I visited an integrator that fits out quality laboratories in dairies. Waiting days for culture plates holds up their customers' product. They want a flow cytometer with its own sample preparation robot: it labels each sample with a viability marker, keeps it warm, and counts the living microbes by their fluorescence. They would take 40 systems a year. Each goes onto a different customer's bench, so placing and connecting it must suit a new room every time.

- **Room:** a bench 2.0 m wide and 0.9 m deep, under a shelf 900 mm above it, also with everything open. At most 100 kg on the bench, and no single load over 50 kg, which two people carry.
- **Samples:** at least 40 tubes a run, 16 mm across and 75 to 100 mm long, some at 30 °C and some at 40 °C at the same time. Warm within 30 minutes from 20 °C.
- **Also served without handling:** three marker vials to ISO 8362-1, 24 mm across, and two beakers 50 mm across.
- **Liquids:** doses adjustable in steps of 1 µl or finer. Cells counted in at least 0.3 ml of each sample. Five hours between bottle changes, and waste must never run over.
- **Supply:** 230 V, at most 400 W.
- **Safety:** IEC 61010-1, and laser Class 1 to IEC 60825-1. Staff load tubes many times a day, and motion must stop when they open the machine.
- **Surroundings:** indoors, 15 to 30 °C, splashes of diluted yoghurt, wiped with mild detergent.
- **Bar code reader:** theirs stands on a foot of 140 x 110 mm and needs a place on the machine.
- **Cost:** parts and assembly under 25,000 euros a system.

The designer's answer:

## What tubes and bench demand

Two heated blocks of 4 x 6 wells hold 48 tubes. At 24 mm pitch, wells, vials and wash station spread over about 375 x 240 mm. I give the probe 395 x 280 mm, and 160 mm of height so that it clears a 100 mm tube. It carries under 0.1 kg, so speed and collisions set the loads.

## Main choices

| Question | Taken | Rejected, and why |
|---|---|---|
| Body | two units, parted at quick couplings | one cabinet: about 83 kg in one lift |
| Reach | X rail at the rear, cantilevered Y beam | second rail in front: has to be set parallel, though the beam itself bends only 0.014 mm; turntables: heaters and sensors would have to turn |
| Height | rack and pinion | lead screw of 8 mm lead: 49 turns a second at 390 mm/s, too fast for a stepper |
| Transfer | one pump pushes while another draws | suction alone: 0.54 bar below atmosphere, and gas comes out |
| Covers | rolled sheet | moulding: a 20,000 euro tool (my estimate) over 200 covers adds 100 euros each before plastic |

The cost aim decides the last row, and keeps most structure to folded sheet and sawn bar.

## Force needed and force available

Moving masses are estimates. Available force uses half the motors' holding torque.

| Axis | Needs | Has |
|---|---|---|
| X | 2.5 kg x 10 m/s² = 25 N | 0.275 N m / 7.96 mm = 34.5 N |
| Y | 0.9 kg x 10 m/s² = 9 N | 0.13 N m / 7.96 mm = 16 N |
| Z | weight, drag and acceleration, 2.5 N each = 7.5 N | 0.275 N m / 6.25 mm = 44 N |
| Plunger | 1 N for the line, 7 N for the seal | 120 N rated; stopped at 18 N |
| Valve | friction to be measured | 0.21 N m |

X and Y use 6 mm belts at 50 mm a turn. Two carriages on a 15 mm rail carry the arm; one long carriage on a 9 mm rail carries the Z unit.

The Y beam is solid 20 x 35 mm aluminium. With 8 N at the probe, 293 mm beyond the carriage, it sags 8 x 293³ / (3 x 69,000 x 71,500) = 0.014 mm.

The worst case is the probe's holder driven onto something hard at the front: 88 N peak x 0.373 m = 33 N m, twisting the X beam. With the arm at its right end, that end takes 83 %, or 27 N m. Two 6 mm dowels 28 mm apart carry just under 1 kN each, about 23 MPa on 7 mm of upright. Their holes are reamed through beam and uprights together, because separate jigs wouldn't match closely enough.

## A rack that is also the pipe

The rack is a 10 mm stainless tube with the liquid tube inside. It slides in two polymer bushes. A spring plunger in a groove stops it turning and adds drag. Nothing carries its weight yet: only drag and motor detent hold it without power.

The steel probe also senses liquid by capacitance. With its tip free to slip it buckles at about 37 N, less than the drive can push, so it is a replaceable part held by one nut.

## Half a millilitre lost between the units

A syringe of 4.6 mm bore and 60 mm stroke holds 1.0 ml. One 0.01 mm motor step moves 0.17 µl. The 2.5 m sample line of 0.5 mm bore holds 0.49 ml; that is the price of two units. I discard the first 0.55 ml and count 0.45 ml.

The probe seals in a needle seat beside the waste well. At 33 µl/s the line costs 0.54 bar with water, which the preparation pump supplies by pushing.

Sheath liquid passes a pump, filter, damper and valve manifold. A float switch in the waste cap stops the liquid pumps and the run.

## Holding a beam on a 0.2 mm channel

Milling can't place a focus tens of microns high. Two cylinder lenses and the objective therefore sit in bought, lockable positioners, set with the sheath running. The flow cell stands on two dowels, one in a slot, so it returns to its place after cleaning. The laser stands outside the optics lid, where its fan gets air; a switch under the lid stops it.

## Hands and mains

A clear door closes the front to 3 mm below the frame, and the arm stays 15 mm behind it. Opening it cuts the motor supply of the arm and both tower pumps, which stays off until restarted on the screen. Over bare walls and through open sides a hand could reach the moving probe. So both corner guards run back to 1 mm before the tower, and a clear roof, bent down behind the probe's tube guide, is cemented to the upper guard, 16 mm above the tube's highest loop. Earthed guards enclose the mains terminals, since the analyzer's covers open without tools. Gas springs on both cheeks lift the wide cover without twisting it.

## Pieces at forty a year

| Family | Material | Process and what it asks |
|---|---|---|
| Base, plinth, rear case, drawer, tower covers | steel DC01, 1.5 and 2 mm | laser, fold, powder coat; simple bends |
| Analyzer covers | aluminium 5052, 2 mm | laser, roll, weld; one 60 mm radius |
| X and Y beams, loop shelf, optical plate | aluminium 6061 | sawn bar, drilled; plain rectangles |
| Carriage, Z housing, pump plates, sliders | aluminium 6061 | milled; cutter radii in corners |
| Guards, door | acrylic, 4 mm | laser, hot bend |
| Rack, pinion, probe | stainless 304, brass C360, stainless 316 | tube with cut teeth; hobbed; capillary tube |
| Wash station, guard clips | acetal | milled; laser cut |
| Flow cell ends, manifold | stainless 316, acrylic | milled; straight drillings |
| Finger scoop | PA12 | powder printed; undercut allowed |

Motors, rails, belts, syringes, valves, optics, computer, screen and supplies are bought.

## Leads, building and service

The arm's flat cables roll on a shelf behind it; Z has a hanging loop. Nine clips keep the probe's tube out of the arm's sweep. Three liquid tubes cross between the units in one sleeve, beside the data cable and the reader's lead.

The dowelled gantry goes onto the base first, then rail, pumps and electronics, the loaded deck, and the arm built on a bench. Covers, frame and guards close it; reagent bottle and incubator lid are set in before the frame, and the door's catches are screwed to the upper guard before its roof is cemented on. In the analyzer, drawer and optics precede fluidics, rear case and hinged covers.

With its tubes and leads off, each tower pump draws out forwards after three screws; the right one needs its side cover off first. Rack, pinion and lead screws are greased every six months.

## Check against the brief

| Target | Verdict |
|---|---|
| 2.0 x 0.9 m bench | met when shut: 1.71 x 0.73 m, hoses included; missed when open: the swinging door reaches 0.14 m over the front edge; the analyzer stands 60 mm behind the robot's front, which keeps its open drawer over the bench by 9 mm, where flush fronts would let it overhang by 50 mm; the door needs 0.92 m even without hoses, so I ask the buyer whether it may overhang |
| 900 mm shelf | met: about 770 mm, white cover open |
| 100 kg, 50 kg a load | to be tested: 83 kg estimated, about half in each unit |
| 40 tubes, vials, beakers | met: 48 tubes in wells of 16.5 mm, three vials in pockets of 24.6 mm, two rings of 58 mm; the probe enters the left beaker 15.5 mm off centre |
| 30 and 40 °C in 30 minutes | 30 °C missed in a room near 30 °C, since nothing cools the block: it needs a thermoelectric cooler, its size and power to be worked out; warming to be tested: 1.6 kg x 0.9 kJ/kg K x 20 K / 30 W = 16 minutes, without losses or tubes |
| 1 µl steps | met: 0.17 µl; dosing accuracy to be tested |
| 0.3 ml counted | to be tested: 0.45 ml expected |
| Five hours, no overflow | to be tested: at an estimated 5.6 ml/min, 1.7 l of 2.5 l goes through the cell; waste stops at 2.3 l, which leaves 0.6 l for rinses, their volume still to be worked out |
| 230 V, 400 W | voltage met: both supplies take 100-240 V; power to be tested: about 155 W without motors, cooler and losses |
| IEC 61010-1, Class 1 | IEC 61010-1 missed while the probe can drop on a hand, while the feet of the corner guards come loose without a tool, and while the door's notch lets a finger in; its other demands and Class 1 to be tested |
| Motion stops on opening | door: to be tested, as is the life of its hinges and switch when it opens many times a day; analyzer's covers: missed, the sample pump runs on under them; a switch on each cover must cut its motor supply, its place and contacts still to be worked out |
| 15 to 30 °C, splashes and detergent | to be tested, the warm end with everything running |
| Reader | met: flat lid, 535 x 154 mm |
| A new room every time | to be tested: three tubes on quick couplings, a data cable, the reader's lead and two mains leads to connect; the rubber feet don't adjust, so how uneven a bench may be has to be worked out |
| 25,000 euros | not costed: parts and assembly must be priced before release; served by sheet, bar and bought modules |

Weak spots, of which the first four can't stay:
- The rack's hold without power has an estimated margin of only 1.2 with full payload, so the probe can drop on a hand. A constant-force spring from Z housing to probe holder must carry the weight, its fit still to be checked; a brake behind the Z motor would hit the X beam.
- There is no stop button, only a key on the screen; a latching one must cut all motor supplies, its contacts and its line to the analyzer still to be worked out.
- Thumb screws hold the feet of the corner guards, so a hand can undo them, bend the acrylic outward and reach the moving probe. The M4 x 12 screws that hold the guards' tops, which need a key, must take their place.
- The door's finger notch leaves a slot 12 mm high over the base. ISO 13857 asks 100 mm from there to what moves, but the probe dips into vials 75 mm behind. The notch must go, and a handle on the door's face replace it, less than 12 mm deep, because the open door lies that close to the upper guard.
- X beam and uprights are spares only as a set of three.
- The rear panel has 0.3 mm a side inside a bent frame; if the frame's bending tolerance, still to be worked out, is wider, the panel must become narrower.
- The keyboard must be pushed back to free the drawer's finger notch.
- There are many screw sizes.

Open points, not yet in the model that follows:
- Z spring, stop button, screws at the corner guards' feet, door handle, cover switches and cooler hold up its release.
- So do the pricing of parts and assembly, and the buyer's answer on the door's overhang.

design.py (build123d, millimetres) builds the pieces and their assembly, and ends with product, the parts list, where each made piece names the folder of its shop programs. Its other words: bodies: what moves as one, the first standing still; joins: how the copies of a body hold; joints: a tree, each at 0 in the pose drawn; stops: copies that meet at the end of a range; loops: pins that close a linkage; couples: gears, screws, belts and cables; followers: pushed along until they touch; cables: drawn only; order: each copy with the way it comes from, and how far; show: about six seconds of the product at work; yearly: how many are made in a year; spec: the ratings, loads, sizes and flows of such a product; drives: what moves each axis; tools: tool points with their payload; unit: two parts of one bought reducer or screw; tolerances: datums, sizes and fits that matter, by piece. Part 1 of 6:

FILE: design.py
"""Two-unit flow cytometer: a Cartesian sample preparation robot and its laser analyzer."""

import math
from functools import cache
from typing import NamedTuple

from build123d import *


UP, DOWN, LEFT, RIGHT, FRONT, BACK = (0, 0, 1), (0, 0, -1), (-1, 0, 0), (1, 0, 0), (0, -1, 0), (0, 1, 0)
PITCH = {3: 0.5, 4: 0.7, 5: 0.8, 6: 1.0}  # ISO coarse threads
CLEAR = {3: 3.4, 4: 4.5, 5: 5.5, 6: 6.6}  # ISO 273 clearance holes
CLINCH = {3: (4.2, 6.3, 1.5), 4: (5.4, 7.9, 2)}  # self-clinching nuts: hole, body, height
DOWEL_D, DOWEL_L, DOWEL_PRESS, DOWEL_SLIP = 6, 20, 5.97, 6.02  # ISO 8734, pressed into a hole reamed under size; the piece that comes off is reamed F7
DOWEL_SLOT = 7  # a milled piece takes one of its two dowels in a slot so long, which points at the other and takes up the error of their distance
PORT_THREAD, PORT_DEEP, FERRULE_D = 6.5, 8, 4  # flat-bottomed fluid ports M6
CUT = Mode.SUBTRACT
STANDING = (Align.CENTER, Align.CENTER, Align.MIN)

# ---------------------------------------------------------------- preparation unit: base and tower
PREP_W, PREP_D = 575, 590
MID = PREP_W / 2
FOOT_H = 6
BASE_TOP = 60
CHASSIS_T, SKIN_T = 2, 1.5  # steel sheet of chassis and of covers
RETURN = 24  # lips that take the feet
DECK_T, DECK_INSET, DECK_BACK = 5, 22, 396
DECK_TOP = BASE_TOP + DECK_T
FRAME_T, FRAME_Z = 4, (378, 440)
TOWER_FRONT, TOWER_TOP = 400, 505
TOWER_BACK = PREP_D - SKIN_T
TOWER_SEAM = FRAME_Z[0]  # the hood ends behind the blue frame, so that the side covers come off alone
TOWER_CHEEK, TOWER_R = 38, 6
UPRIGHT_T = 8
UPRIGHT_X = FRAME_T + SKIN_T
INNER_X = (UPRIGHT_X + UPRIGHT_T, PREP_W - UPRIGHT_X - UPRIGHT_T)
PANEL_Y, PANEL_T, PANEL_TOP = 438, 3, 358
PANEL_BACK = PANEL_Y + PANEL_T
BLANK_X = (36, 240)  # white cover over the unused pump bays
SILL_X, SILL_TOP = (262, 535), 86
SILL_XS, SILL_Y = (434, 482), 420  # tube unions; both pumps draw out past them
COUPLING_D, COUPLING_PITCH, BASE_COUPLING_AT = 8, 26, (460, 32)  # diluent, waste and sample leave by the rear wall
LID_X, LID_Y, LID_T = (20, PREP_W - 20), (422, 576), 6
GUIDE_X, GUIDE_D = 90, 4
GUIDE_PATH = [(410, 493), (410, 524), (353, 642), (219, 580)]  # y, z of the tube guide's corners
GUIDE_R, GUIDE_THREAD = 18, 18
GUIDE_CLIP_AT, GUIDE_CLIP_OUT = [(1, 0.4), (2, 0.25), (2, 0.7)], 5  # leg of the guide, and how far along it; the tube lies so far beside the rod
TUBE_CLIP, TUBE_CLIP_EYE = 10, 5  # foot of a clip for the probe's tube, and the tube's height over it
TUBE_RUN_XS, TUBE_RUN_Z = (380, 275, 170, 65), 366  # the tube is clipped to the X beam under the arm,
TUBE_RISE, TUBE_RETURN = (392, 409), (55, 470)  # to the blue frame beyond the arm's travel (y, z), and to the hood above it (x, z)
READER_AT = (362, 480)
BLANKING_AT, BLANKING_D = (422, 349), 16  # a plugged hole in the side cover
STATUS_AT, STATUS_D = (26, 34), 16  # green lamp in the base's front

# ---------------------------------------------------------------- guards and door
GUARD_T, GUARD_R = 4, 5
GUARD_OUT = FRAME_T - GUARD_T
GUARD_TOP, GUARD_BACK, ROOF_FOOT = 696, 416, TOWER_TOP + 1  # the loop of the probe's tube rises to 680; the roof's back stands between the tube guide's nut and the tower lid
CORNER_GUARD = (28, TOWER_FRONT - 1)  # legs along x and y; the side covers still come off alone
CORNER_FIX_YS, CORNER_KNOB_Z = (50, 330), 72
CLIP_W, CLIP_H, CLIP_T, CLIP_PITCH = 44, 40, 8, 20
CLIP_YS, FRONT_CLIP_X = (98, 318), 372
DOOR_X, DOOR_Z = (32, PREP_W - 32), (50, FRAME_Z[0] - 3)  # ISO 13857: a slot under 4 asks 2 to what moves, and the arm stays 15 behind it
DOOR_AXIS = (MID, -8, 368)
DOOR_AJAR = 6
DOOR_HINGE_XS, DOOR_HINGE_W = (121, PREP_W - 121), 62
DOOR_NOTCH = (DOOR_HINGE_W + 3, 358)  # round each hinge: its width and its floor
STRIKER_XS, STRIKER_Z = (47, PREP_W - 47), 76
CATCH_H = GUARD_OUT - 2 * DOOR_AXIS[1] - GUARD_T - 2
INTERLOCK_X, SWITCH_T = 513, 8
CAM_W, CAM_D, CAM_Z = 24, 12, (340, 360)  # on the door, under the switch
SWITCH_TRAVEL = 1.2  # the shut door presses the switch so far; it trips at 0.5, and opens when the door's foot is 15 out

# ---------------------------------------------------------------- deck
INCUBATOR_W, INCUBATOR_D, INCUBATOR_H = 132, 192, 75
INCUBATOR_XS, INCUBATOR_Y = (97, 290), 152
HOOD_T, INCUBATOR_LID_T = 3, 1
HOOD_PLAY, LID_PLAY = 0.6, 0.8
HEAT_BLOCK = (100, 150, 56)
HEAT_BLOCK_Z = INCUBATOR_H - HOOD_T - HEAT_BLOCK[2]
WELL_D, WELL_DEEP, WELL_PITCH, WELL_GRID = 16.5, 48, 24, (4, 6)  # for sample tubes 16 x 75 to 16 x 100; the lid keeps dust from an empty block
WELL_CENTRE = (INCUBATOR_W / 2, 100)
DISPLAY, DISPLAY_Z = (24, 10), 61
INCUBATOR_LEAD = (INCUBATOR_W / 2, 180)  # hole for the heater's leads
VIAL_AT, VIAL_SIZE, VIAL_H, VIAL_R = (279, 75), (164, 78), 15, 20
VIAL_D, VIAL_LEAD_IN, VIAL_PITCH = 24.6, 0.5, 54  # for ISO 8362-1 vials 10R and 15R, 24 +-0.2
RING_XS, RING_Y, RING_OD, RING_ID, RING_H = (103, PREP_W - 103), 88, 76, 58, 10
WASH_W, WASH_Y, WASH_TOP = 36, (160, 250), 175
WASH_PITCH, WASH_BORES = 24, [(6.5, 68), (12, 97)]  # diameter and depth of the wash and waste wells
WASH_TONGUE, WASH_FOOT = (175, 235), 55  # reaches through the deck, so that the fittings lie below the probe's stroke
BASIN_D, BASIN_DEEPS = 26, (20, 30, 20)  # the basins of wash well and injection port drain into the waste well
CONDUIT_D, CONDUIT_DEEP = 8, 88  # dry: the sample line rises through it to the needle seat
SEAT_FUNNEL, SEAT_SLEEVE, SAMPLE_BORE = (6, 3), 9, 0.5  # the probe is led into a PTFE sleeve that seals on it, and stops 0.5 over the line's mouth
REAGENT_AT = (300, 372)

# ---------------------------------------------------------------- arm
X_RANGE, Y_RANGE, Z_RANGE = (-381.5, 13.5), (-136, 144), (-45, 115)
PROBE_X, PROBE_Y, PROBE_TIP = 500, 181, 115  # on its stop the tip stands 2 over the floors of vial pockets and beaker rings
X_BEAM_Y, X_BEAM_Z = (403, 433), (360, 400)
BEAM_DOWEL_AT, BEAM_DOWEL_L, BEAM_DOWEL_OUT = [(416, 393), (427, 367)], 16, 7
X_RAIL_Y, X_RAIL_L = 418, 510
ARM_X = 454
X_BLOCK_XS = (ARM_X - 24, ARM_X + 24)
CARRIAGE_T, CARRIAGE_HALF = 8, 49
X_RAIL_MID = ARM_X + sum(X_RANGE) / 2
Y_BEAM_W, Y_BEAM_H, Y_BEAM_Y = 20, 35, (20, 400)
Y_BEAM_X = (ARM_X - Y_BEAM_W / 2, ARM_X + Y_BEAM_W / 2)
Y_RAIL_Z, Y_RAIL_L, Y_RAIL_MID, Y_BLOCK_Y = 403, 330, 185, 179
PULLEY_TEETH, BELT_PITCH, BELT_W, BELT_T = 25, 2, 6, 0.65  # GT2; BELT_T is the back, without the teeth
PULLEY_PD = PULLEY_TEETH * BELT_PITCH / math.pi
PULLEY_OD, PULLEY_FLANGE, PULLEY_MID = 15.4, 19, 11.5
IDLER_H = 11
X_BELT_Y, X_BELT_Z, X_MOTOR_X, X_IDLER_X, X_MOTOR_Y = 446.5, 385, 525, 36, 463
Y_BELT_Z, Y_MOTOR_Y, Y_IDLER_Y = 430.5, 490, 26
JAW_L, JAW_W, JAW_T, JAW_SCREW = 20, 15, 6, 7  # the screws stand 7 beside the belt's middle
JAW_STEP, JAW_GROOVE = 0.5, (1.3, 0.8)  # the belt's back is squeezed by 23 %, and its teeth lie in the grooves
TENSION_TRAVEL = 4  # of the Y motor in its slots
NOSE_W, NOSE_Y, TAIL_Y = 36, 338, 566  # of the X carriage
ARM_DOWEL_YS, DATUM = (345, 393), (4, 2.5)  # two dowels, and a shoulder for the X blocks, set the arm square to the X rail
LOOP_Y, LOOP_SHELF = 557, (25, 8, 360)  # the arm's cables roll on a bar: its width, thickness and top
CLAMP_EYE = 6  # height of a cable over the foot of its clamp
BUMPER_D, BUMPER_H, STOP_POST_L = 15, 10, 35  # squeezed along their axis: 3.7 by X at full speed, 1.9 by Y
X_BUMPER_Y, Y_BUMPER_AT = 446, (480, 380)
STOP_Z, STOP_PLATE, STOP_BLOCK = 372, (45, 5, 30), (23, 25, 25)  # carry the Y bumpers
ARM_COVER_TOP = 444.5
Z_BODY_Y, Z_BODY_Z, Z_BODY_RIGHT = (166, 195), (372, 434), 535
Z_WALL, Z_BACK, Z_LUG = 7.5, 4, 10
Y_CLAMP_Y = Z_BODY_Y[1] - JAW_L / 2
RACK_D, RACK_BORE, RACK_Z = 10, 4, (247, 502)
RACK_FLAT, KEYWAY = 0.5, (2.5, 0.8)  # the teeth's crests lie clear of the bushes; a groove along the front keeps the rack from turning
MODULE, PINION_TEETH, BACKLASH, PINION_FACE = 0.5, 25, 0.1, 6
PINION_HUB_D, PINION_HUB_L = 11, 7
RACK_PITCH_X = RACK_D / 2 - RACK_FLAT - MODULE
RACK_GAPS = (-78, 35)  # tooth gaps below and above the pinion
Z_MOTOR_X = PROBE_X + RACK_PITCH_X + MODULE * PINION_TEETH / 2
BUSH_OD, BUSH_GRIP, BUSH_PLAY = 12, 0.06, 0.05
BUSH_BORE = RACK_D + BUSH_PLAY + BUSH_GRIP  # as sold; pressed in, the polymer closes by all of its grip
BOSS, BOSS_TOP = (16, 8), 444  # on the Z housing, for the spring plunger; the collar stops on it
DRAG_Z, DRAG_L, DRAG_PIN = 439, 18, 1.3  # a spring plunger rides in the groove, 1 of its 2.3 pressed in: 11 N press the rack's smooth back into the bushes
KEYWAY_Z = (DRAG_Z - Z_RANGE[1] - 1, DRAG_Z - Z_RANGE[0] + 1)
COLLAR_D, COLLAR_H = 22, 10
COLLAR_Z = BOSS_TOP - Z_RANGE[0]
HOLDER_W, HOLDER_D, HOLDER_H = 16, 20, 35
HOLDER_TOP = Z_BODY_Z[0] - Z_RANGE[1]
HOLDER_FOOT = HOLDER_TOP - HOLDER_H
PROBE_D, PROBE_BORE = 2, 1
PROBE_L = RACK_Z[0] - 3 - PROBE_TIP
PROBE_HEAD = (1.6, 8)  # the tube, of 1.5 bore, is drawn out of the holder and pushed over it; then the probe goes in with its nut
PROBE_TAPER = (1.4, 1.5)  # its tip, which leads it into the needle seat
TAG_T = 0.8
FLAG_H, FLAG_TOP = 19, HOLDER_TOP - 4
PROBE_WIRE_LOOP = (PROBE_X + 45, 150, 255)  # the probe's wire hangs on the right of the rack, away from the Y beam and the flat cable


class Rail(NamedTuple):
    """A miniature profile rail and its block."""
    width: float
    high: float
    pitch: float
    sink: float
    top: float
    block_w: float
    block_l: float
    steel_l: float
    holes: tuple
    deep: float


RAIL_15 = Rail(15, 10, 40, 4.5, 16, 32, 42.1, 26.7, (20, 25), 4)  # MGN15C
RAIL_9 = Rail(9, 6.5, 20, 3.5, 10, 20, 39.9, 29.9, (16, 15), 3)  # MGN9H
CARRIAGE_Z = X_BEAM_Z[1] + RAIL_15.top
CARRIAGE_TOP = CARRIAGE_Z + CARRIAGE_T
Y_BEAM_Z = (CARRIAGE_Z - Y_BEAM_H, CARRIAGE_Z)
Z_BODY_LEFT = Y_BEAM_X[1] + RAIL_9.top
BELT_BACK = PULLEY_OD / 2 + BELT_T
X_PAD_H = CARRIAGE_Z - X_BELT_Z - BELT_BACK
Y_PAD_H = Z_BODY_LEFT - ARM_X - BELT_BACK
IDLER_POST_H = Y_BELT_Z - IDLER_H / 2 - CARRIAGE_Z


class Nema(NamedTuple):
    """The face of a NEMA stepper motor."""
    side: float
    holes: float
    pilot: float
    shaft: float
    reach: float


NEMA_17, NEMA_23 = Nema(42.3, 31, 22, 5, 24), Nema(56.4, 47.14, 38.1, 6.35, 21)
ENCODER_H, SHAFT_FLAT = 10, 0.5

# ---------------------------------------------------------------- syringe pump, about a point 6 over the foot of its front plate's back
PUMP_XS, PUMP_Z = (394, 522), 94
PUMP_W, PUMP_T, PUMP_PLATE_Z = 64, 6, (-6, 250)
PUMP_WINDOW = (48, 8, 236)  # width, foot and head of the opening behind a pump
STROKE = 60
VALVE_Z, VALVE_D, VALVE_L = 212, 36, 26
SYRINGE_Y = -24
SHELF_W, SHELF_D, SHELF_T = 46, 60, 10
SLIDER_TOP, SLIDER_H, SLIDER_ARM = 104, 24, (7, 12)  # the arm's slot is 8 wide, too narrow for a finger
LOW_SHELF_TOP, HIGH_SHELF_TOP = SLIDER_TOP - SLIDER_H - STROKE, 145
SLEEVE_HALF, SLIDER_HEAD = 11, HIGH_SHELF_TOP - SHELF_T  # the slider's sleeve takes two ball bushes 31 apart: 180 N on each at the rated force
GUIDE_SHAFT_Y, GUIDE_SHAFT_D, LEAD_SCREW_Y, LEAD = 48, 8, 22, 2
BALL_BUSH_D, BEARING = 15, (5, 16, 5)  # LM8UU; 625
BOND = 0.02  # play for retaining compound
SHAFT_SEAT, BUSH_SEAT, BEARING_SEAT = (d + BOND for d in (GUIDE_SHAFT_D, BALL_BUSH_D, BEARING[1]))

# ---------------------------------------------------------------- electrics
BOARD_T, STANDOFF_H, BOARD_INSET = 1.6, 10, 5  # standoffs count from the far face of their sheet
MOTION_BOARD, LOAD_BOARD, DETECTOR_BOARD, LEVEL_BOARD = (150, 90), (110, 62), (90, 50), (40, 62)
LEVEL_HOLES = [(26, 5), (26, 57)]
LEVEL_SPACER_H = 3
PLUG_H = 10
AXIS_PLUGS = [(30 * k, 82) for k in (1, 2, 3, 4)]  # motion board: motor, encoder and home sensor of one axis each
MOTION_POWER, MOTION_LOCK, MOTION_BUS = (20, 8), (16, 31), [(112, 7), (130, 7)]
LOCK_SPAN = 7.92  # JST VH, three ways with the middle one empty: neither this lead nor the two-way 24 V lead closes a circuit on the other's header
OUTPUT_PLUGS = [(20 + 14 * k, 49) for k in range(6)]  # load board
LOAD_POWER, INPUT_PLUGS, LOAD_BUS = (17, 8), [(38, 7), (54, 7)], [(76, 7), (90, 7)]
TUBE_PLUGS, SIGNAL_PLUG = [(22 + 23 * k, 43) for k in range(3)], (45, 7)  # detector board
LEVEL_PLUG, PROBE_PLUG = (14, 55), (12, 7)
SUPPLY_SIZE, SUPPLY_HOLES = (215, 115, 30), (150, 50)
COMPUTER_SIZE = (180, 120, 50)
FAN_SIZE, FAN_T, FAN_HOLES = 80, 25, 71.5
INLET_CUT = (48, 28)  # IEC C14 power entry module
SOCKET_D = 16
STUD_D, STUD_L, TOOTHED_T = 4, 12, 0.5  # earth studs, and the toothed washers under their tags
LIQUID_PUMP, LIQUID_PORT = (40, 26, 26), (10, 23, 20)  # its head; where its two ports end
VESA = 100
MAINS_GUARD_X, MAINS_GUARD_Z, MAINS_GUARD_D = (36, 304), (75, 305), 60
SUPPLY_STRIP = (14, 14)  # a supply's terminal strip: its length and the height of its floor
TOWER_GUARD_X, TOWER_GUARD_Y, TOWER_GUARD_Z, TOWER_GUARD_FOOT = (145, 276), (526, TOWER_BACK - 0.5), (BASE_TOP + 5, 178), 20  # its front parts the mains terminals from those for 24 V

# ---------------------------------------------------------------- analyzer, about its own front left corner
ANALYZER_AT, ANALYZER_TURN = (972, 60), -1.5  # so far back that the open drawer stays over the bench
ANALYZER_W, ANALYZER_D = 710, 490
PLINTH_TOP, CASE_TOP, CASE_FRONT = 70, 468, 392
CASE_INSIDE = ANALYZER_D - CHASSIS_T
CASE_TAB_BACK = ANALYZER_D - RETURN - 3  # the side walls are screwed to the plinth by tabs
CASE_RIB, COVER_RIB, RIB_SETBACK = (4, 30), (3, 25), 3  # flat bars on edge on both sides of the hinge line carry the gas springs' lift to the side walls and cheeks
PLINTH_COUPLING_AT, SLEEVE_D = (560, 38), 10  # between the units the three tubes lie in one sleeve
COVER_T, COVER_R = 2, 60
COVER_BACK = CASE_FRONT - 2
HINGE_LIFT, HINGE_W, HINGE_LEAF, HINGE_LEAF_T = 4, 42, 20, 3
COVER_AXIS = (CASE_FRONT - 1, CASE_TOP + HINGE_LIFT)


class Cover(NamedTuple):
    """A hinged cover: its sides, the lean of its front, the fall of its top to the rear, its hinges and how far it opens."""
    xs: tuple
    lean: float
    fall: float
    hinges: tuple
    opens: float


WHITE = Cover((0, 440), 10, 8, (78, 362), 70)
BLUE = Cover((442, ANALYZER_W), 6, -4, (520, 632), 70)
BEZEL, BEZEL_T, SCREEN, SCREEN_UP = (378, 298), 3, (304, 228), 190
BEZEL_SEAL, SEAL_SQUEEZE = 1.2, 0.15
MONITOR = (344, 266, 42)
PAD_T, PAD_GAP = 3, 2  # foam under the feet of its strap, free and squeezed
SCOOP_UP, SCOOP_L, SCOOP_W, SCOOP_BAR = 185, 290, 16, 22
POCKET = (15, 80, 18)  # for the fingers: its reach behind the skin's edge, its length and its depth
LEVEL_SLOT, LEVEL_SLOT_PITCH, LEVEL_SLOT_UP = (14, 150), 92, 150
GRIP_NOTCH = (102, 11)
BUTTON_X, LAMP_X, BUTTON_Z, BUTTON_D, LAMP_D = 31, 55, 42, 19, 6
DRAWER_X, DRAWER_D, DRAWER_Z, DRAWER_OUT, DRAWER_TRAVEL = (95, 615), 300, (8, 42), 26, 220
DRAWER_FACE_X, DRAWER_FACE_TOP, DRAWER_FACE_T = (78, 632), 46, 3
KEYBOARD, KEYBOARD_SCREW_XS = (388, 150, 28), (347, 380)
SLIDE_T, SLIDE_H, SLIDE_Z = 10, 27, 27
SLIDE_MID = 6 + DRAWER_D / 2
# With these pivots 90 N on each cheek balance the white cover (17 to 21 N m) without twisting it, and 60 N the narrow blue one (6 to 7 N m), within 0.7 N m at every angle.
STRUT_LOW, STRUT_HIGH, STRUT_OFFSET = (425, 135), (340, 375), 11
STRUT_EXTENDED, STRUT_STROKE, STRUT_BODY, STRUT_END, STRUT_EYE_T = 385, 150, 192, 20, 10  # gas spring 8/18
PIN_D, PIN_NECK_D, PIN_FLANGE, CLIP_GROOVE = 7.95, 12, (32, 3), (6, 0.8)  # groove for DIN 6799 6
PIN_EYE = (STRUT_OFFSET - STRUT_EYE_T / 2 - 0.3, STRUT_OFFSET + STRUT_EYE_T / 2 + 0.3)
PIN_L, PIN_FLATS = PIN_EYE[1] + 3, 27
BRACKET_W, BRACKET_OVER, BRACKET_FOOT = 36, 18, 24  # carries the lower pin of the white cover's right spring
ISOLATOR_H = 20
BENCH_X, BENCH_Y, BENCH_T = (40, 400), (85, 385), 10
BENCH_Z = PLINTH_TOP + ISOLATOR_H
BENCH_TOP = BENCH_Z + BENCH_T
BEAM_H = 50
CELL_X, CELL_Y = 305, 135
OPTICS_LID_X, OPTICS_LID_TOP, OPTICS_LID_PLAY = 200, 210, 1
LASER_SIZE, LASER_FOOT = (125, 70, 64), (90, 6)
LASER_X = OPTICS_LID_X - OPTICS_LID_PLAY - LASER_SIZE[0] / 2  # outside the lid, where its fan has air
LENS_D, LENS_T, FOCAL_LENGTHS = 12.7, 3, (75, 25)  # crossed cylinder lenses make a spot 67 microns wide and 22 high
LENS_PITCH = 0.5  # lenses and objective screw into their positioners
QUARTZ_SHIFT = 1.5  # the cell's wall moves a focus so much further
POSITIONER, POSITIONER_FOOT = (24, 12, 64), (44, 8)  # each lens is set onto the stream from above, with laser and sheath running, and locked
LENS_FLANGE = (16, 2)  # the objective is screwed in up to it
LENS_HEAD, LOCK_RING = (16, 14, 4), (18, 3)  # a lens cell's head has flats along its cylinder's axis; it is turned to a square on the plate, within 0.5 degrees, and locked by the ring
LENS_THREAD = (POSITIONER[1] + LENS_T) / 2 + LOCK_RING[1] + 1  # a quarter turn either way moves the focus 0.13, which the positioner takes back
OBJECTIVE_Y = (6, 38)  # from the channel
CELL_BLOCK, CELL_SCREWS, CUVETTE, CHANNEL = 30, 21, (10, 24), 0.2
CELL_FOOT, CELL_GAP, CELL_CAP_H = (50, 14), 22, 12  # four spacers set the gap and take the screws' force
CELL_SEAT, RING_SEAT = (10.1, 1.1), (4.3, 0.7)  # the quartz floats 0.1 clear at each end, on O-rings 2 x 1 that are squeezed by 20 %
CONE_TOP = BEAM_H - CELL_GAP / 2
CHAMBER_D, CHAMBER_TOP, THROAT_D, CONE_ANGLE = 8.2, 29, 2, 60
SPIGOT_H, FOOT_RING_SEAT = 3, (11.2, 0.8)  # the spigot centres the needle in the chamber; for an O-ring 9 x 1
NEEDLE_D, NEEDLE_BORE, NEEDLE_Z = 1.6, 0.25, (8, 31)
DETECTOR_W, DETECTOR_Y, DETECTOR_H = 44, (215, 320), 72  # the objective's image of the stream falls on a pinhole at its front
CUBE, CUBE_POCKET, CUBE_YS, LIGHT_BORE, FILTER = 20, (20.2, 30), (261, 295), 14, (25, 4)  # a pocket's walls set its cube's angle
FLUID_X, FLUID_Y, FLUID_TOP, FLUID_RIM = (456, 684), 290, 400, 40
RIM_TAPER = (30, 75)  # at the top of the plate's rims, so that the blue cover's gas spring slips onto its pins
SAMPLE_PUMP_AT = (500, 110)
MANIFOLD_AT, MANIFOLD, VALVE_PITCH = (618, 224), (116, 32, 50), 22
GALLERY_D, GALLERY_Y, OUTLET_Y, VALVE_PORT_D = 4.2, -12, -20, 2.5
SOLENOID_Y, SOLENOID_BASE, SOLENOID_COIL, SOLENOID_HOLES = (GALLERY_Y + OUTLET_Y) / 2, (16, 26, 8), (16, 12, 32), 20
VALVE_RING_SEAT = (5.2, 0.8)  # in the valve's base, for O-rings 3 x 1 that are squeezed by 20 %
TRAY, TRAY_Y, TRAY_T = (200, 200, 25), 140, 2
BOTTLE, BOTTLE_Y = (88, 150, 230), 120
FLOAT_X, FLOAT_STEM, FLOAT = 12, (6, 50), (16, 16, 38)  # in the waste bottle's cap: stem and float, and how far their end and middle hang under the shoulder
FLOAT_GLAND = 26  # its lead leaves so far over the shoulder


# ================================================================ features that many pieces share
def facing(at, way, across=None):
    """The place at a point whose z points along way."""
    return Location(Plane(at, x_dir=across, z_dir=way))


def carried(place, point):
    return tuple((place * Pos(point)).position)


def turned(place, way):
    return tuple((place * Pos(way)).position - place.position)


def about(middle, size):
    return middle - size / 2, middle + size / 2


def square(u, v, du, dv):
    """The corners of a rectangle about u, v."""
    return [(a, b) for a in about(u, du) for b in about(v, dv)]


def block(xs, ys, zs, mode=Mode.ADD):
    with Locations((min(xs), min(ys), min(zs))):
        Box(*(abs(b - a) for a, b in (xs, ys, zs)), align=Align.MIN, mode=mode)


def rod(d, at, way, length, mode=Mode.ADD):
    with Locations(facing(at, way)):
        Cylinder(d / 2, length, align=STANDING, mode=mode)


def bore(d, at, way, depth, lead_in=0):
    """A hole from its mouth along way, with a chamfer if something is pushed into it."""
    rod(d, at, way, depth, CUT)
    if lead_in:
        with Locations(facing(at, way)):
            Cone(d / 2 + lead_in, d / 2, lead_in, align=STANDING, mode=CUT)


@cache
def drill(d, depth):
    """What a twist drill takes out along z: a blind hole that ends in its point."""
    section = Face(Wire.make_polygon([(0, 0, 0), (d / 2, 0, 0), (d / 2, 0, depth), (0, 0, depth + d / 2 / math.tan(math.radians(59)))]))
    return Solid.revolve(section, 360, Axis.Z)


def outline(corners):
    """A sketch through corners (u, v), or (u, v, radius) where they are rounded."""
    with BuildSketch() as sketch:
        Polygon(*[c[:2] for c in corners], align=None)
        for c in corners:
            if len(c) > 2 and c[2]:
                fillet(sketch.vertices().sort_by_distance((c[0], c[1], 0))[0], c[2])
    return sketch.sketch


def rounded(us, vs, r=0):
    return [(us[0], vs[0], r), (us[1], vs[0], r), (us[1], vs[1], r), (us[0], vs[1], r)]


def prism(axis, corners, span, mode=Mode.ADD):
    """An outline extruded along an axis; its corners are (y, z), (x, z) or (x, y)."""
    plane, way = {"X": (Plane.YZ, RIGHT), "Y": (Plane.XZ, BACK), "Z": (Plane.XY, UP)}[axis]
    extrude(Pos(Vector(way) * min(span)) * plane.location * outline(corners), amount=abs(span[1] - span[0]), dir=way, mode=mode)


def folded(axis, line, t, r, span):
    """Sheet of thickness t on the left of a line, bent with the inside radius r at each corner."""
    points = [Vector(p) for p in line]
    lefts = [Vector(a.Y - b.Y, b.X - a.X).normalized() for a, b in zip(points, points[1:])]
    near, far = [], []
    for p, a, b in zip(points, [lefts[0], *lefts], [*lefts, lefts[-1]]):
        q, turn = p + (a + b) * (t / (1 + a.dot(b))), a.cross(b).Z
        radii = (0, 0) if abs(turn) < 1e-9 else (r + t, r) if turn > 0 else (r, r + t)
        near.append((p.X, p.Y, radii[0]))
        far.append((q.X, q.Y, radii[1]))
    prism(axis, near + far[::-1], span)


def tray(length, width, t, walls, lips=""):
    """A sheet on z = 0 with walls folded up at W, E, S and N; those named in lips return inward at the top."""
    bend, gap = 2 * t, 0.5
    inset = {side: bend * (side in walls) for side in "WESN"}

    def section(low, high, size):
        start = [(RETURN, walls.get(low))] * (low in lips) + [(0, walls.get(low))] * (low in walls)
        end = [(size, walls.get(high))] * (high in walls) + [(size - RETURN, walls.get(high))] * (high in lips)
        return [*start, (0, 0), (size, 0), *end]

    with BuildPart() as pan:
        folded("Y", section("W", "E", length), t, t, (inset["S"], width - inset["N"]))
        folded("X", section("S", "N", width), t, t, (inset["W"], length - inset["E"]))
        for side, high in walls.items():  # the walls run on to close the corners
            zs = (bend + t / 2, high - (bend + t / 2) * (side in lips))
            if side in "WE":
                block((0, t) if side == "W" else (length - t, length), (0, width), zs)
            else:
                block(((t + gap) * ("W" in walls), length - (t + gap) * ("E" in walls)), (0, t) if side == "S" else (width - t, width), zs)
    return pan.part


def rail_holes(rail, length):
    count = int((length - 10) // rail.pitch) + 1
    return [(k - (count - 1) / 2) * rail.pitch for k in range(count)]


def board_holes(size):
    return square(size[0] / 2, size[1] / 2, size[0] - 2 * BOARD_INSET, size[1] - 2 * BOARD_INSET)


class Screws(NamedTuple):
    """Like screws or studs of one joint: the heads bear at seats and point out, the thread begins after grip; across turns a head that isn't round."""
    kind: str
    d: float
    length: float
    grip: float
    out: tuple
    seats: list
    across: tuple = None

    def at(self, place):
        return self._replace(out=turned(place, self.out), seats=[carried(place, p) for p in self.seats], across=self.across and turned(place, self.across))

    def beyond(self, t=0):
        """The places t past the grip, looking the way that the screws go."""
        return [facing(Vector(p) - Vector(self.out) * (self.grip + t), -Vector(self.out)) for p in self.seats]

    def each(self, places):
        return [self.at(place) for place in places]


CAP, BUTTON, SUNK, GRUB = "ISO4762", "ISO7380", "ISO10642", "ISO4026"
SUNK_D = 2.24  # a countersunk head is 2.24 d across


def clearance(*joints, sunk=0):
    """Clearance holes; sunk: the depth of a counterbore above the seat."""
    for s in joints:
        with Locations(*[facing(p, -Vector(s.out)) for p in s.seats]):
            Cylinder(CLEAR[s.d] / 2, s.grip, align=STANDING, mode=CUT)
            if s.kind == SUNK:
                Cone(SUNK_D * s.d / 2, s.d / 2, (SUNK_D - 1) * s.d / 2, align=STANDING, mode=CUT)
        if sunk:
            with Locations(*[facing(p, s.out) for p in s.seats]):
                Cylinder(s.d + 0.25, sunk, align=STANDING, mode=CUT)


def thread_depth(s):
    """The tap goes a pitch and a half past the screw's tip."""
    return math.ceil(s.length - s.grip + 1.5 * PITCH[s.d])


def tapped(*joints, through=0):
    """Tapped holes, drawn at the major diameter: through so much metal, or blind with the tap drill's hole below."""
    for s in joints:
        inward, pitch = -Vector(s.out), PITCH[s.d]
        mouths = [Vector(p) + inward * s.grip for p in s.seats]
        thread = through or thread_depth(s)
        with Locations(*[facing(p, inward) for p in mouths]):
            Cylinder(s.d / 2, thread, align=STANDING, mode=CUT)
            if not through:
                add(drill(s.d - pitch, thread + 2), mode=CUT)


def flat_ports(*joints, d, depth):
    """Ports for tube nuts, with a passage of d from their flat floor to so far from their mouth."""
    for s in joints:
        for place in s.beyond():
            for size, deep in ((s.d, PORT_THREAD), (s.d - PITCH[s.d], PORT_DEEP), (d, depth)):
                bore(size, place.position, turned(place, UP), deep)


def holes_at(d, t, *places):
    """Plain holes through a wall t thick; each place lies on one face and looks into it."""
    for place in places:
        bore(d, place.position, turned(place, UP), t)


def dowel_seats(t, slotted, plain):
    """A slot and a reamed hole for a pair of dowels, through a wall t thick; each place lies on one face and looks into it."""
    holes_at(DOWEL_SLIP, t, plain)
    with BuildSketch(Plane(slotted.position, x_dir=plain.position - slotted.position, z_dir=turned(slotted, UP))) as slot:
        SlotOverall(DOWEL_SLOT, DOWEL_SLIP)
    extrude(slot.sketch, amount=t, mode=CUT)


def clinched(*joints, t):
    """Holes for self-clinching nuts and standoffs in a sheet t thick."""
    for s in joints:
        with Locations(*s.beyond()):
            Cylinder(CLINCH[s.d][0] / 2, t, align=STANDING, mode=CUT)


def vents(xs, zs, ys, count):
    """A row of upright ventilation slots in a rear wall."""
    with BuildSketch(Plane.XZ.offset(-ys[0])) as slots:
        with Locations((sum(xs) / 2, sum(zs) / 2)), GridLocations((xs[1] - xs[0]) / (count - 1), 0, count, 1):
            SlotOverall(zs[1] - zs[0], 5, rotation=90)
    extrude(slots.sketch, amount=ys[1] - ys[0], dir=BACK, mode=CUT)


# ================================================================ where the sub-assemblies stand
HERE = Location()
ANALYZER = Pos(*ANALYZER_AT) * Rot(0, 0, ANALYZER_TURN)
DOOR = Pos(DOOR_AXIS) * Rot(-DOOR_AJAR, 0, 0) * Pos(-Vector(DOOR_AXIS))
DRAWER = ANALYZER * Pos(0, -DRAWER_OUT, 0)
INCUBATORS = [Pos(x, INCUBATOR_Y, DECK_TOP) for x in INCUBATOR_XS]
TOWER_PUMPS = [Pos(x, PANEL_Y, PUMP_Z) for x in PUMP_XS]
SAMPLE_PUMP = Pos(SAMPLE_PUMP_AT[0], FLUID_Y, SAMPLE_PUMP_AT[1])
PUMPS = [*TOWER_PUMPS, ANALYZER * SAMPLE_PUMP]
UPPER_CLIPS = [*[facing((FRAME_T, y, FRAME_Z[1]), RIGHT, BACK) for y in CLIP_YS], *[facing((PREP_W - FRAME_T, y, FRAME_Z[1]), LEFT, FRONT) for y in CLIP_YS], facing((FRONT_CLIP_X, FRAME_T, FRAME_Z[1]), BACK, LEFT)]
LOWER_CLIPS = [*[facing((FRAME_T, y, FRAME_Z[0]), RIGHT, FRONT) for y in CORNER_FIX_YS], *[facing((PREP_W - FRAME_T, y, FRAME_Z[0]), LEFT, BACK) for y in CORNER_FIX_YS]]
CLIPS = UPPER_CLIPS + LOWER_CLIPS
GUARD_BLOCKS = [*[Pos(FRAME_T, y, BASE_TOP) for y in CORNER_FIX_YS], *[Pos(PREP_W - FRAME_T, y, BASE_TOP) * Rot(0, 0, 180) for y in CORNER_FIX_YS]]
DOOR_HINGES = [Pos(x, *DOOR_AXIS[1:]) for x in DOOR_HINGE_XS]
RINGS = [Pos(x, RING_Y, DECK_TOP) for x in RING_XS]
X_MOTOR = facing((X_MOTOR_X, X_MOTOR_Y, X_BELT_Z), FRONT, UP)
Y_MOTOR = facing((ARM_X, Y_MOTOR_Y, CARRIAGE_Z), UP, RIGHT)
Z_MOTOR = facing((Z_MOTOR_X, Z_BODY_Y[1], Y_RAIL_Z), FRONT, RIGHT)
X_PULLEY = X_MOTOR * Pos(0, 0, X_MOTOR_Y - X_BELT_Y - PULLEY_MID)
Y_PULLEY = Y_MOTOR * Pos(0, 0, Y_BELT_Z - CARRIAGE_Z - PULLEY_MID)
PINION = Z_MOTOR * Pos(0, 0, Z_BODY_Y[1] - PROBE_Y - PINION_FACE / 2)
IDLERS = [facing((X_IDLER_X, X_BELT_Y - IDLER_H / 2, X_BELT_Z), BACK), Pos(ARM_X, Y_IDLER_Y, Y_BELT_Z - IDLER_H / 2)]
JAWS = [Pos(ARM_X, X_BELT_Y, X_BELT_Z + BELT_BACK), facing((ARM_X + BELT_BACK, Y_CLAMP_Y, Y_BELT_Z), RIGHT, BACK)]
X_BLOCKS = [Pos(x, X_RAIL_Y, X_BEAM_Z[1]) for x in X_BLOCK_XS]
Y_BLOCK = facing((Y_BEAM_X[1], Y_BLOCK_Y, Y_RAIL_Z), RIGHT, BACK)
X_SENSOR = facing((ARM_X + 28, X_BEAM_Y[1], X_BELT_Z + 8), BACK, LEFT)
Y_SENSOR = facing((Y_BEAM_X[1], Z_BODY_Y[1] + Y_RANGE[1] - 17, Y_BEAM_Z[0] + 5), RIGHT, BACK)  # sees the Z housing 7 before the bumper
PUMP_SENSOR = facing((13, 0, SLIDER_TOP + 2), BACK, DOWN)
VALVE_MOTOR = facing((0, 0, VALVE_Z), FRONT, RIGHT)
SCREW_MOTOR = facing((0, LEAD_SCREW_Y, HIGH_SHELF_TOP), DOWN, RIGHT)
LEVEL_PLACE = facing((Z_BODY_RIGHT - LEVEL_BOARD[0], Z_BODY_Y[0] - LEVEL_SPACER_H, Z_BODY_Z[0]), FRONT, RIGHT)
TOWER_BOARDS = [facing((x, PANEL_Y, z), BACK, LEFT) for x, z in ((213, 104), (213, 200), (193, 293))]  # arm, pumps, heaters
CASE_BOARDS = [facing((x, ANALYZER_D, z), FRONT, RIGHT) for x, z in ((470, 340), (490, 260), (350, 170))]  # pump, valves, detectors
TOWER_SUPPLY = Pos(140, 522, BASE_TOP)
CASE_SUPPLY = facing((170, CASE_INSIDE, 215), FRONT, RIGHT)
COMPUTER = facing((150, CASE_INSIDE, 375), FRONT, RIGHT)
TOWER_INLET, TOWER_SOCKET = (facing((x, PREP_D, 140), BACK, LEFT) for x in (185, 290))
CASE_INLET, CASE_SOCKET, READER_SOCKET = (facing((x, ANALYZER_D, 112), BACK, LEFT) for x in (90, 330, 365))
# Each earth wire has a clinched stud of its own, on a pad that is masked from the powder.
TOWER_EARTHS = [facing((x, PREP_D, 140), FRONT, RIGHT) for x in (240, 260, 315)]  # from the inlet; to the supply and the base
CASE_EARTHS = [facing((x, ANALYZER_D, z), FRONT, RIGHT) for x, z in ((130, 112), (155, 112), (180, 145), (400, 112))]  # from the inlet; to the supply, the mains guard and the plinth
BASE_EARTHS = [facing((x, 560, BASE_TOP - CHASSIS_T), UP, RIGHT) for x in (360, 325)]  # from the rear panel; to the tower's mains guard
TOWER_GUARD_EARTH = facing((TOWER_GUARD_X[1] - CHASSIS_T, 560, 110), RIGHT, BACK)
GUARD_EARTH = facing((230, CASE_INSIDE - MAINS_GUARD_D, 145), BACK, RIGHT)
PLINTH_EARTH = facing((440, 452, PLINTH_TOP - CHASSIS_T), UP, RIGHT)
BASE_COUPLINGS, PLINTH_COUPLINGS = ([facing((x + k * COUPLING_PITCH, y, z), FRONT) for k in (-1, 0, 1)] for (x, z), y in ((BASE_COUPLING_AT, PREP_D), (PLINTH_COUPLING_AT, ANALYZER_D)))
WASTE_PUMP = facing((450, 300, BASE_TOP), DOWN, RIGHT)  # under the deck: no liquid enters the tower
TOWER_FAN = facing((330, TOWER_BACK, 250), FRONT, RIGHT)
CASE_FAN = facing((ANALYZER_W - CHASSIS_T, 439, 416), LEFT, BACK)
SLIDES = [Pos(DRAWER_X[0], SLIDE_MID, SLIDE_Z), Pos(DRAWER_X[1], SLIDE_MID, SLIDE_Z) * Rot(0, 180, 0)]
RIBS = [Pos(DRAWER_X[0] - SLIDE_T, SLIDE_MID, 0), Pos(DRAWER_X[1] + SLIDE_T, SLIDE_MID, 0) * Rot(0, 0, 180)]
CELL = Pos(CELL_X, CELL_Y, BENCH_TOP)
POSITIONERS = [*[CELL * Pos(-f - QUARTZ_SHIFT, 0, 0) * Rot(0, 0, 90) for f in FOCAL_LENGTHS], CELL * Pos(0, OBJECTIVE_Y[1] - POSITIONER[1] / 2, 0)]
FIELD_STOP = facing((CELL_X, DETECTOR_Y[0], BENCH_TOP + BEAM_H), FRONT, UP)
ARM_DOWELS = [facing((ARM_X, y, CARRIAGE_TOP), DOWN) for y in ARM_DOWEL_YS]
BEAM_DOWELS = [facing((x, y, z), way) for x, way in zip(INNER_X, (RIGHT, LEFT)) for y, z in BEAM_DOWEL_AT]  # on the X beam's ends, looking into it
CELL_DOWELS = [Pos(10 * way, -20 * way, -BENCH_T) for way in (-1, 1)]
DETECTORS = [*[facing((CELL_X - DETECTOR_W / 2, y, BENCH_TOP + BEAM_H), LEFT, UP) for y in CUBE_YS], facing((CELL_X, DETECTOR_Y[1], BENCH_TOP + BEAM_H), BACK, UP)]
DOOR_SWITCH = facing((INTERLOCK_X, FRAME_T, FRAME_Z[0] + 8), BACK, LEFT)
PLUNGER_TIP = (INTERLOCK_X, FRAME_T + SWITCH_T / 2, CAM_Z[1] - SWITCH_TRAVEL)
DRAG = facing((PROBE_X, PROBE_Y - RACK_D / 2 + KEYWAY[1] - DRAG_PIN - DRAG_L, DRAG_Z), FRONT)
LID_SWITCH = Pos(350, BENCH_Y[1] - 25, BENCH_TOP)
MANIFOLD_PLACE = Pos(MANIFOLD_AT[0], FLUID_Y, MANIFOLD_AT[1])
SOLENOIDS = [Pos((k - 1.5) * VALVE_PITCH, SOLENOID_Y, MANIFOLD[2] / 2) for k in range(4)]  # on the manifold
SOLENOID_PORTS = [Pos(0, y - SOLENOID_Y, 0) for y in (GALLERY_Y, OUTLET_Y)]
LENSES = [place * facing((0, -LENS_T / 2, BEAM_H), BACK, across) for place, across in zip(POSITIONERS, (RIGHT, UP))]  # the first one's axis is upright, the second one's level
BLANKINGS = [facing((x, *BLANKING_AT), way) for x, way in ((FRAME_T, LEFT), (PREP_W - FRAME_T, RIGHT))]
STATUS_LAMP = facing((STATUS_AT[0], 0, STATUS_AT[1]), FRONT)
SHEATH_PUMP = facing((600, FLUID_Y, 350), FRONT, RIGHT)
BAY_MID = sum(BLUE.xs) / 2
LEVEL_XS = about(BAY_MID, LEVEL_SLOT_PITCH)


def cover_front(cover, x=None):
    """On the outside of a cover's front at its foot: y runs up the slope, z points out."""
    lean = math.radians(cover.lean)
    return facing((sum(cover.xs) / 2 if x is None else x, 0, PLINTH_TOP + 0.5), (0, -math.cos(lean), math.sin(lean)), RIGHT)


def cover_hinges(cover, leaf=False):
    """A cover's hinges on their axis; leaf: turned as the leaves that lie on its top."""
    return [Pos(x, *COVER_AXIS) * Rot(-cover.fall * leaf, 0, 0) for x in cover.hinges]


MONITOR_PLACE = cover_front(WHITE) * Pos(0, SCREEN_UP, 0)
STRAP_PLACE = MONITOR_PLACE * Rot(0, 0, 90)
FIXED_LEAVES = cover_hinges(WHITE) + cover_hinges(BLUE)
MOVING_LEAVES = cover_hinges(WHITE, True) + cover_hinges(BLUE, True)
BRACKET_X = WHITE.xs[1] - COVER_T
STRUT_PINS = [  # lower and upper pin on the white cover's left, on the blue cover, and on the white cover's right
    facing((x, *at), way, BACK) for x, way in ((COVER_T, RIGHT), (ANALYZER_W - COVER_T, LEFT), (BRACKET_X, LEFT)) for at in (STRUT_LOW, STRUT_HIGH)
]
STRUT_STUD = STRUT_PINS[5] * Pos(0, 0, -COVER_T)  # clinched flush, because the blue cover stands 2 beside this cheek
STRUT_WAY = tuple((Vector(0, *STRUT_HIGH) - Vector(0, *STRUT_LOW)).normalized())
STRUT_L = math.dist(STRUT_LOW, STRUT_HIGH)
STRUTS = [facing(carried(pin, (0, 0, STRUT_OFFSET)), STRUT_WAY, RIGHT) for pin in STRUT_PINS[::2]]
COVER_CLAMPS = [MOVING_LEAVES[0] * facing((242, y, -HINGE_LIFT - COVER_T), DOWN, BACK) for y in (-80, -220)]
STUCK_CLAMPS = [
    *[ANALYZER * place for place in (*COVER_CLAMPS, facing((320, CASE_INSIDE, 410), FRONT, RIGHT), facing((470, 345, PLINTH_TOP - CHASSIS_T), DOWN, BACK))],
    DRAWER * facing((200, 185, DRAWER_Z[0] + SKIN_T), UP, BACK),
]
TUBE_CLIPS = [  # what each is stuck to, and its place
    *[("X beam-1", facing((x, X_BEAM_Y[0], TUBE_RUN_Z), FRONT, RIGHT)) for x in TUBE_RUN_XS],
    ("Blue frame-1", facing((FRAME_T, *TUBE_RISE), RIGHT, UP)),
    ("Tower hood-1", facing((TUBE_RETURN[0], TOWER_FRONT, TUBE_RETURN[1]), FRONT, RIGHT)),
]
GUIDE_CORNERS = [Vector(GUIDE_X, y, z) for y, z in GUIDE_PATH]
GUIDE_CLIPS = [facing(GUIDE_CORNERS[k] * (1 - share) + GUIDE_CORNERS[k + 1] * share, GUIDE_CORNERS[k + 1] - GUIDE_CORNERS[k], RIGHT) for k, share in GUIDE_CLIP_AT]

# ================================================================ ways for leads and tubes, each with a grommet
class Ways(NamedTuple):
    """Like holes through walls t thick; each place lies on one face and looks into the wall."""
    d: float
    t: float
    places: list


def open_ways(*ways):
    for way in ways:
        holes_at(way.d, way.t, *way.places)


BASE_WAY = Ways(36, CHASSIS_T, [facing((290, 480, BASE_TOP), DOWN)])
BASE_PORTS = Ways(16, CHASSIS_T, [facing((x, SILL_Y, BASE_TOP), DOWN) for x in SILL_XS])
PANEL_WAY = Ways(12, PANEL_T, [facing((sum(PUMP_XS) / 2, PANEL_Y, 347), BACK)])
DECK_WAYS = Ways(12, DECK_T + SKIN_T, [place * Pos(*INCUBATOR_LEAD, -DECK_T) for place in INCUBATORS])
PLINTH_WAYS = Ways(36, CHASSIS_T, [facing((x, 425, PLINTH_TOP), DOWN) for x in (400, 560)])
PLINTH_PORT = Ways(16, CHASSIS_T, [facing((43, 405, PLINTH_TOP), DOWN)])
GUARD_WAY = Ways(16, CHASSIS_T, [facing((MAINS_GUARD_X[1], 450, 288), LEFT)])
FLUID_WAYS = Ways(36, CHASSIS_T, [facing((560, FLUID_Y, z), BACK) for z in (150, 303)])
OPTICS_WAYS = Ways(20, BENCH_T, [facing((x, y, BENCH_TOP), DOWN) for x, y in ((360, 185), (222, 345))])  # tubes, leads: none passes through the lid


# ================================================================ screwed joints
EDGE_XS = (UPRIGHT_X + UPRIGHT_T / 2, PREP_W - UPRIGHT_X - UPRIGHT_T / 2)


def both_sides(kind, d, length, grip, x, points):
    """The same screws into the left and the right side of the preparation unit."""
    return [Screws(kind, d, length, grip, out, [(at, y, z) for y, z in points]) for at, out in ((x, LEFT), (PREP_W - x, RIGHT))]


def motor_screws(length, grip, kind=CAP):
    """Four M3 into the face of a size 17 motor."""
    return Screws(kind, 3, length, grip, UP, [(x, y, grip) for x, y in square(0, 0, NEMA_17.holes, NEMA_17.holes)])


def block_screws(rail, length, grip):
    return Screws(CAP, 3, length, grip, UP, [(x, y, rail.top + grip) for x, y in square(0, 0, *rail.holes)])


def fittings(out, seats):
    """Tube fittings M6 that seal under their heads."""
    return Screws("fitting", 6, 12, 0, out, seats)


def tube_nut(out, mouth):
    """A flangeless nut M6: its ferrule seals on the port's floor, and its head stays 1 clear."""
    return Screws("tube nut", 6, 6, 1, out, [tuple(Vector(mouth) + Vector(out))])


def bumper(out, seat):
    return Screws("bumper", 4, 6, 0, out, [seat])


def clamps(out, along, seats):
    """Cable clamps on studs, at the ends of a moving loop."""
    return Screws("clamp", 4, 6, 0, out, seats, along)


def standoffs(size):
    return Screws("standoff", 3, STANDOFF_H, 0, DOWN, [(x, y, 0) for x, y in board_holes(size)])


def board_screws(size):
    return Screws(BUTTON, 3, 6, BOARD_T, UP, [(x, y, STANDOFF_H + BOARD_T) for x, y in board_holes(size)])


PREP_FEET = Screws("foot", 4, 6, 0, DOWN, [(x, y, FOOT_H) for x, y in square(MID, PREP_D / 2, PREP_W - 90, PREP_D - 30)])
DECK_KNOBS, DECK_SCREWS = (Screws(kind, 4, 10, DECK_T, UP, [(x, y, DECK_TOP) for x in (151, 372)]) for kind, y in (("low knob", DECK_INSET + 8), (BUTTON, DECK_BACK - 10)))
UPRIGHT_SCREWS = [Screws(CAP, 4, 12, CHASSIS_T, DOWN, [(x, y, BASE_TOP - CHASSIS_T) for y in (460, 545)]) for x in EDGE_XS]
X_BEAM_SCREWS = both_sides(SUNK, 5, 20, UPRIGHT_T, UPRIGHT_X, [(417, 367), (426, 393)])
PANEL_SCREWS = [Screws(BUTTON, 4, 12, PANEL_T, FRONT, [(x, PANEL_Y, z) for z in (95, 330)]) for x in EDGE_XS]
REAR_SCREWS = [Screws(BUTTON, 4, 10, SKIN_T, BACK, [(x, PREP_D, z) for z in (95, 470)]) for x in EDGE_XS]
SIDE_SCREWS = both_sides(BUTTON, 3, 8, SKIN_T, FRAME_T, [(572, 76), (572, 352), (452, 76), (452, 352)])
FRAME_SCREWS = both_sides(SUNK, 4, 12, UPRIGHT_X, 0, square(530, 409, 76, 32))
BLANK_SCREWS = Screws(BUTTON, 3, 8, PANEL_T, BACK, [(x, PANEL_BACK, z) for x in (BLANK_X[0] - 12, BLANK_X[1] + 12) for z in (125, 320)])
SILL_SCREWS = Screws(BUTTON, 3, 8, PANEL_T, BACK, [(x, PANEL_BACK, 70) for x in (SILL_X[0] + 25, SILL_X[1] - 25)])
SILL_FITTINGS = fittings(UP, [(x, SILL_Y, SILL_TOP) for x in SILL_XS])
LID_SCREWS = Screws(SUNK, 3, 10, LID_T, UP, [(x, y, TOWER_TOP + LID_T) for x in (LID_X[0] + 15, LID_X[1] - 15) for y in (LID_Y[0] + 15, LID_Y[1] - 15)])
CLIP_FRAME_SCREW = Screws(SUNK, 4, 12, CLIP_T, UP, [(0, -CLIP_PITCH / 2, CLIP_T)])
CLIP_GUARD_SCREW = Screws(BUTTON, 4, 12, GUARD_T, DOWN, [(0, CLIP_PITCH / 2, -GUARD_T)])
GUARD_KNOB = Screws("knob", 4, 12, GUARD_T, LEFT, [(-GUARD_T, 0, CORNER_KNOB_Z - BASE_TOP)])
GUARD_BLOCK_SCREWS = Screws(CAP, 4, 10, CHASSIS_T, DOWN, [(9, y, -CHASSIS_T) for y in (-10, 10)])
CATCH_SCREWS = Screws(BUTTON, 4, 10, GUARD_T, BACK, [(x, GUARD_OUT + GUARD_T, 2 * DOOR_AXIS[2] - STRIKER_Z) for x in STRIKER_XS])
STRIKERS = Screws("striker", 4, 8, GUARD_T, FRONT, [(x, -GUARD_T, STRIKER_Z) for x in STRIKER_XS])
DOOR_FRAME_SCREWS = Screws(BUTTON, 4, 8, 4, BACK, [(x, FRAME_T + 4 - DOOR_AXIS[1], 20) for x in (-20, 20)])
DOOR_LEAF_SCREWS = Screws(BUTTON, 4, 8, GUARD_T, BACK, [(x, -DOOR_AXIS[1], -22) for x in (-20, 20)])
SWITCH_SCREWS = Screws(BUTTON, 3, 12, SWITCH_T, UP, [(x, 0, SWITCH_T) for x in (-18, 18)])
INCUBATOR_SCREWS = Screws(CAP, 4, 30, DECK_T + HEAT_BLOCK_Z, DOWN, [(x, y, -DECK_T) for x, y in square(*WELL_CENTRE, 2 * WELL_PITCH, 4 * WELL_PITCH)])
INCUBATOR_HOOD_SCREWS = Screws(SUNK, 3, 10, HOOD_T, UP, [(WELL_CENTRE[0], y, INCUBATOR_H) for y in about(WELL_CENTRE[1], 4 * WELL_PITCH)])
CUT_OUT = Screws("cut-out", 4, 5, 0, BACK, [(WELL_CENTRE[0] - WELL_PITCH, WELL_CENTRE[1] + HEAT_BLOCK[1] / 2, 40)])
THERMISTOR = Screws("thermistor", 4, 5, 0, BACK, [(WELL_CENTRE[0] + WELL_PITCH, WELL_CENTRE[1] + HEAT_BLOCK[1] / 2, 40)])
VIAL_SCREWS = Screws(CAP, 4, 12, DECK_T, DOWN, [(x, 0, -DECK_T) for x in about(0, VIAL_PITCH)])
RING_SCREW = Screws(SUNK, 4, 8, 3, UP, [(0, 0, 3)])
WASH_WELLS = [(PROBE_X, PROBE_Y + k * WASH_PITCH) for k in range(3)]
WASH_SCREWS = Screws(CAP, 4, 16, DECK_T, DOWN, [(PROBE_X - 11, WASH_Y[0] + 8, BASE_TOP), (PROBE_X + 11, WASH_Y[1] - 8, BASE_TOP)])
WASH_FITTINGS = fittings(DOWN, [(x, y, WASH_FOOT) for x, y in WASH_WELLS[:2]])
NEEDLE_SEAT = Screws("needle seat", 6, 10, 0, UP, [(*WASH_WELLS[2], WASH_TOP - BASIN_DEEPS[2])])

X_RAIL_SCREWS = Screws(CAP, 3, 12, 5.5, UP, [(X_RAIL_MID + rail_holes(RAIL_15, X_RAIL_L)[k], X_RAIL_Y, X_BEAM_Z[1] + 5.5) for k in (0, 2, 4, 6, 8, 9, 12)])
STOP_POST = Screws("post", 4, 6, 0, LEFT, [(INNER_X[1], X_BUMPER_Y, CARRIAGE_Z + CARRIAGE_T / 2)])
X_BUMPERS = [bumper(out, (x, *STOP_POST.seats[0][1:])) for out, x in ((RIGHT, INNER_X[0]), (LEFT, INNER_X[1] - STOP_POST_L))]
X_PLATE_SCREWS = Screws(SUNK, 4, 16, UPRIGHT_T, RIGHT, [(PREP_W - UPRIGHT_X, X_MOTOR_Y - CARRIAGE_T / 2, z) for z in about(X_BELT_Z, 26)])
LOOP_SHELF_SCREWS = both_sides(SUNK, 4, 16, UPRIGHT_T, UPRIGHT_X, [(y, LOOP_SHELF[2] - LOOP_SHELF[1] / 2) for y in about(LOOP_Y, 14)])
SHELF_CLAMP = clamps(UP, RIGHT, [(255, LOOP_Y, LOOP_SHELF[2])])
CARRIAGE_CLAMP = clamps(UP, RIGHT, [(ARM_X, LOOP_Y, CARRIAGE_TOP)])
BEAM_CLAMPS = clamps(DOWN, BACK, [(ARM_X, y, Y_BEAM_Z[0]) for y in (195, 300)])
HOUSING_CLAMP = clamps(DOWN, BACK, [(Z_BODY_LEFT + 6, PROBE_Y, Z_BODY_Z[0])])
X_MOTOR_SCREWS = Screws(CAP, 4, 12, 5, DOWN, [(x, y, -5) for x, y in square(0, 0, NEMA_23.holes, NEMA_23.holes)])
TENSIONER_SCREWS = Screws(CAP, 4, 16, CARRIAGE_T, BACK, [(x, X_BEAM_Y[1] + CARRIAGE_T, 367) for x in (40, 58)])
X_IDLER_SCREW = Screws(BUTTON, 5, 16, IDLER_H, UP, [(0, 0, IDLER_H)])
Y_IDLER_SCREW = Screws(BUTTON, 5, 30, IDLER_H + IDLER_POST_H, UP, [(0, 0, IDLER_H)])
X_BLOCK_SCREWS = block_screws(RAIL_15, 8, 4.5)
Y_BLOCK_SCREWS = block_screws(RAIL_9, 10, Z_WALL)
X_CLAMP_SCREWS = Screws(CAP, 3, 35, X_PAD_H + CARRIAGE_T, UP, [(x, JAW_SCREW, X_PAD_H + CARRIAGE_T) for x in (-5, 5)])
Y_CLAMP_SCREWS = Screws(CAP, 3, 25, Y_PAD_H + Z_WALL, UP, [(x, JAW_SCREW, Y_PAD_H + Z_WALL) for x in (-5, 5)])
Y_BEAM_SCREWS = Screws(CAP, 4, 16, CARRIAGE_T, UP, [(ARM_X, y, CARRIAGE_TOP) for y in (357, 369, 381)])
Y_RAIL_SCREWS = Screws(CAP, 3, 8, 3, RIGHT, [(Y_BEAM_X[1] + 3, Y_RAIL_MID + rail_holes(RAIL_9, Y_RAIL_L)[k], Y_RAIL_Z) for k in (1, 3, 5, 6, 9, 11, 13, 15)])
STOP_YS = (Y_BEAM_Y[0], Z_BODY_Y[1] + Y_RANGE[1] + BUMPER_H)
Y_BUMPERS = [bumper(out, (Y_BUMPER_AT[0], y, Y_BUMPER_AT[1])) for out, y in zip((BACK, FRONT), STOP_YS)]
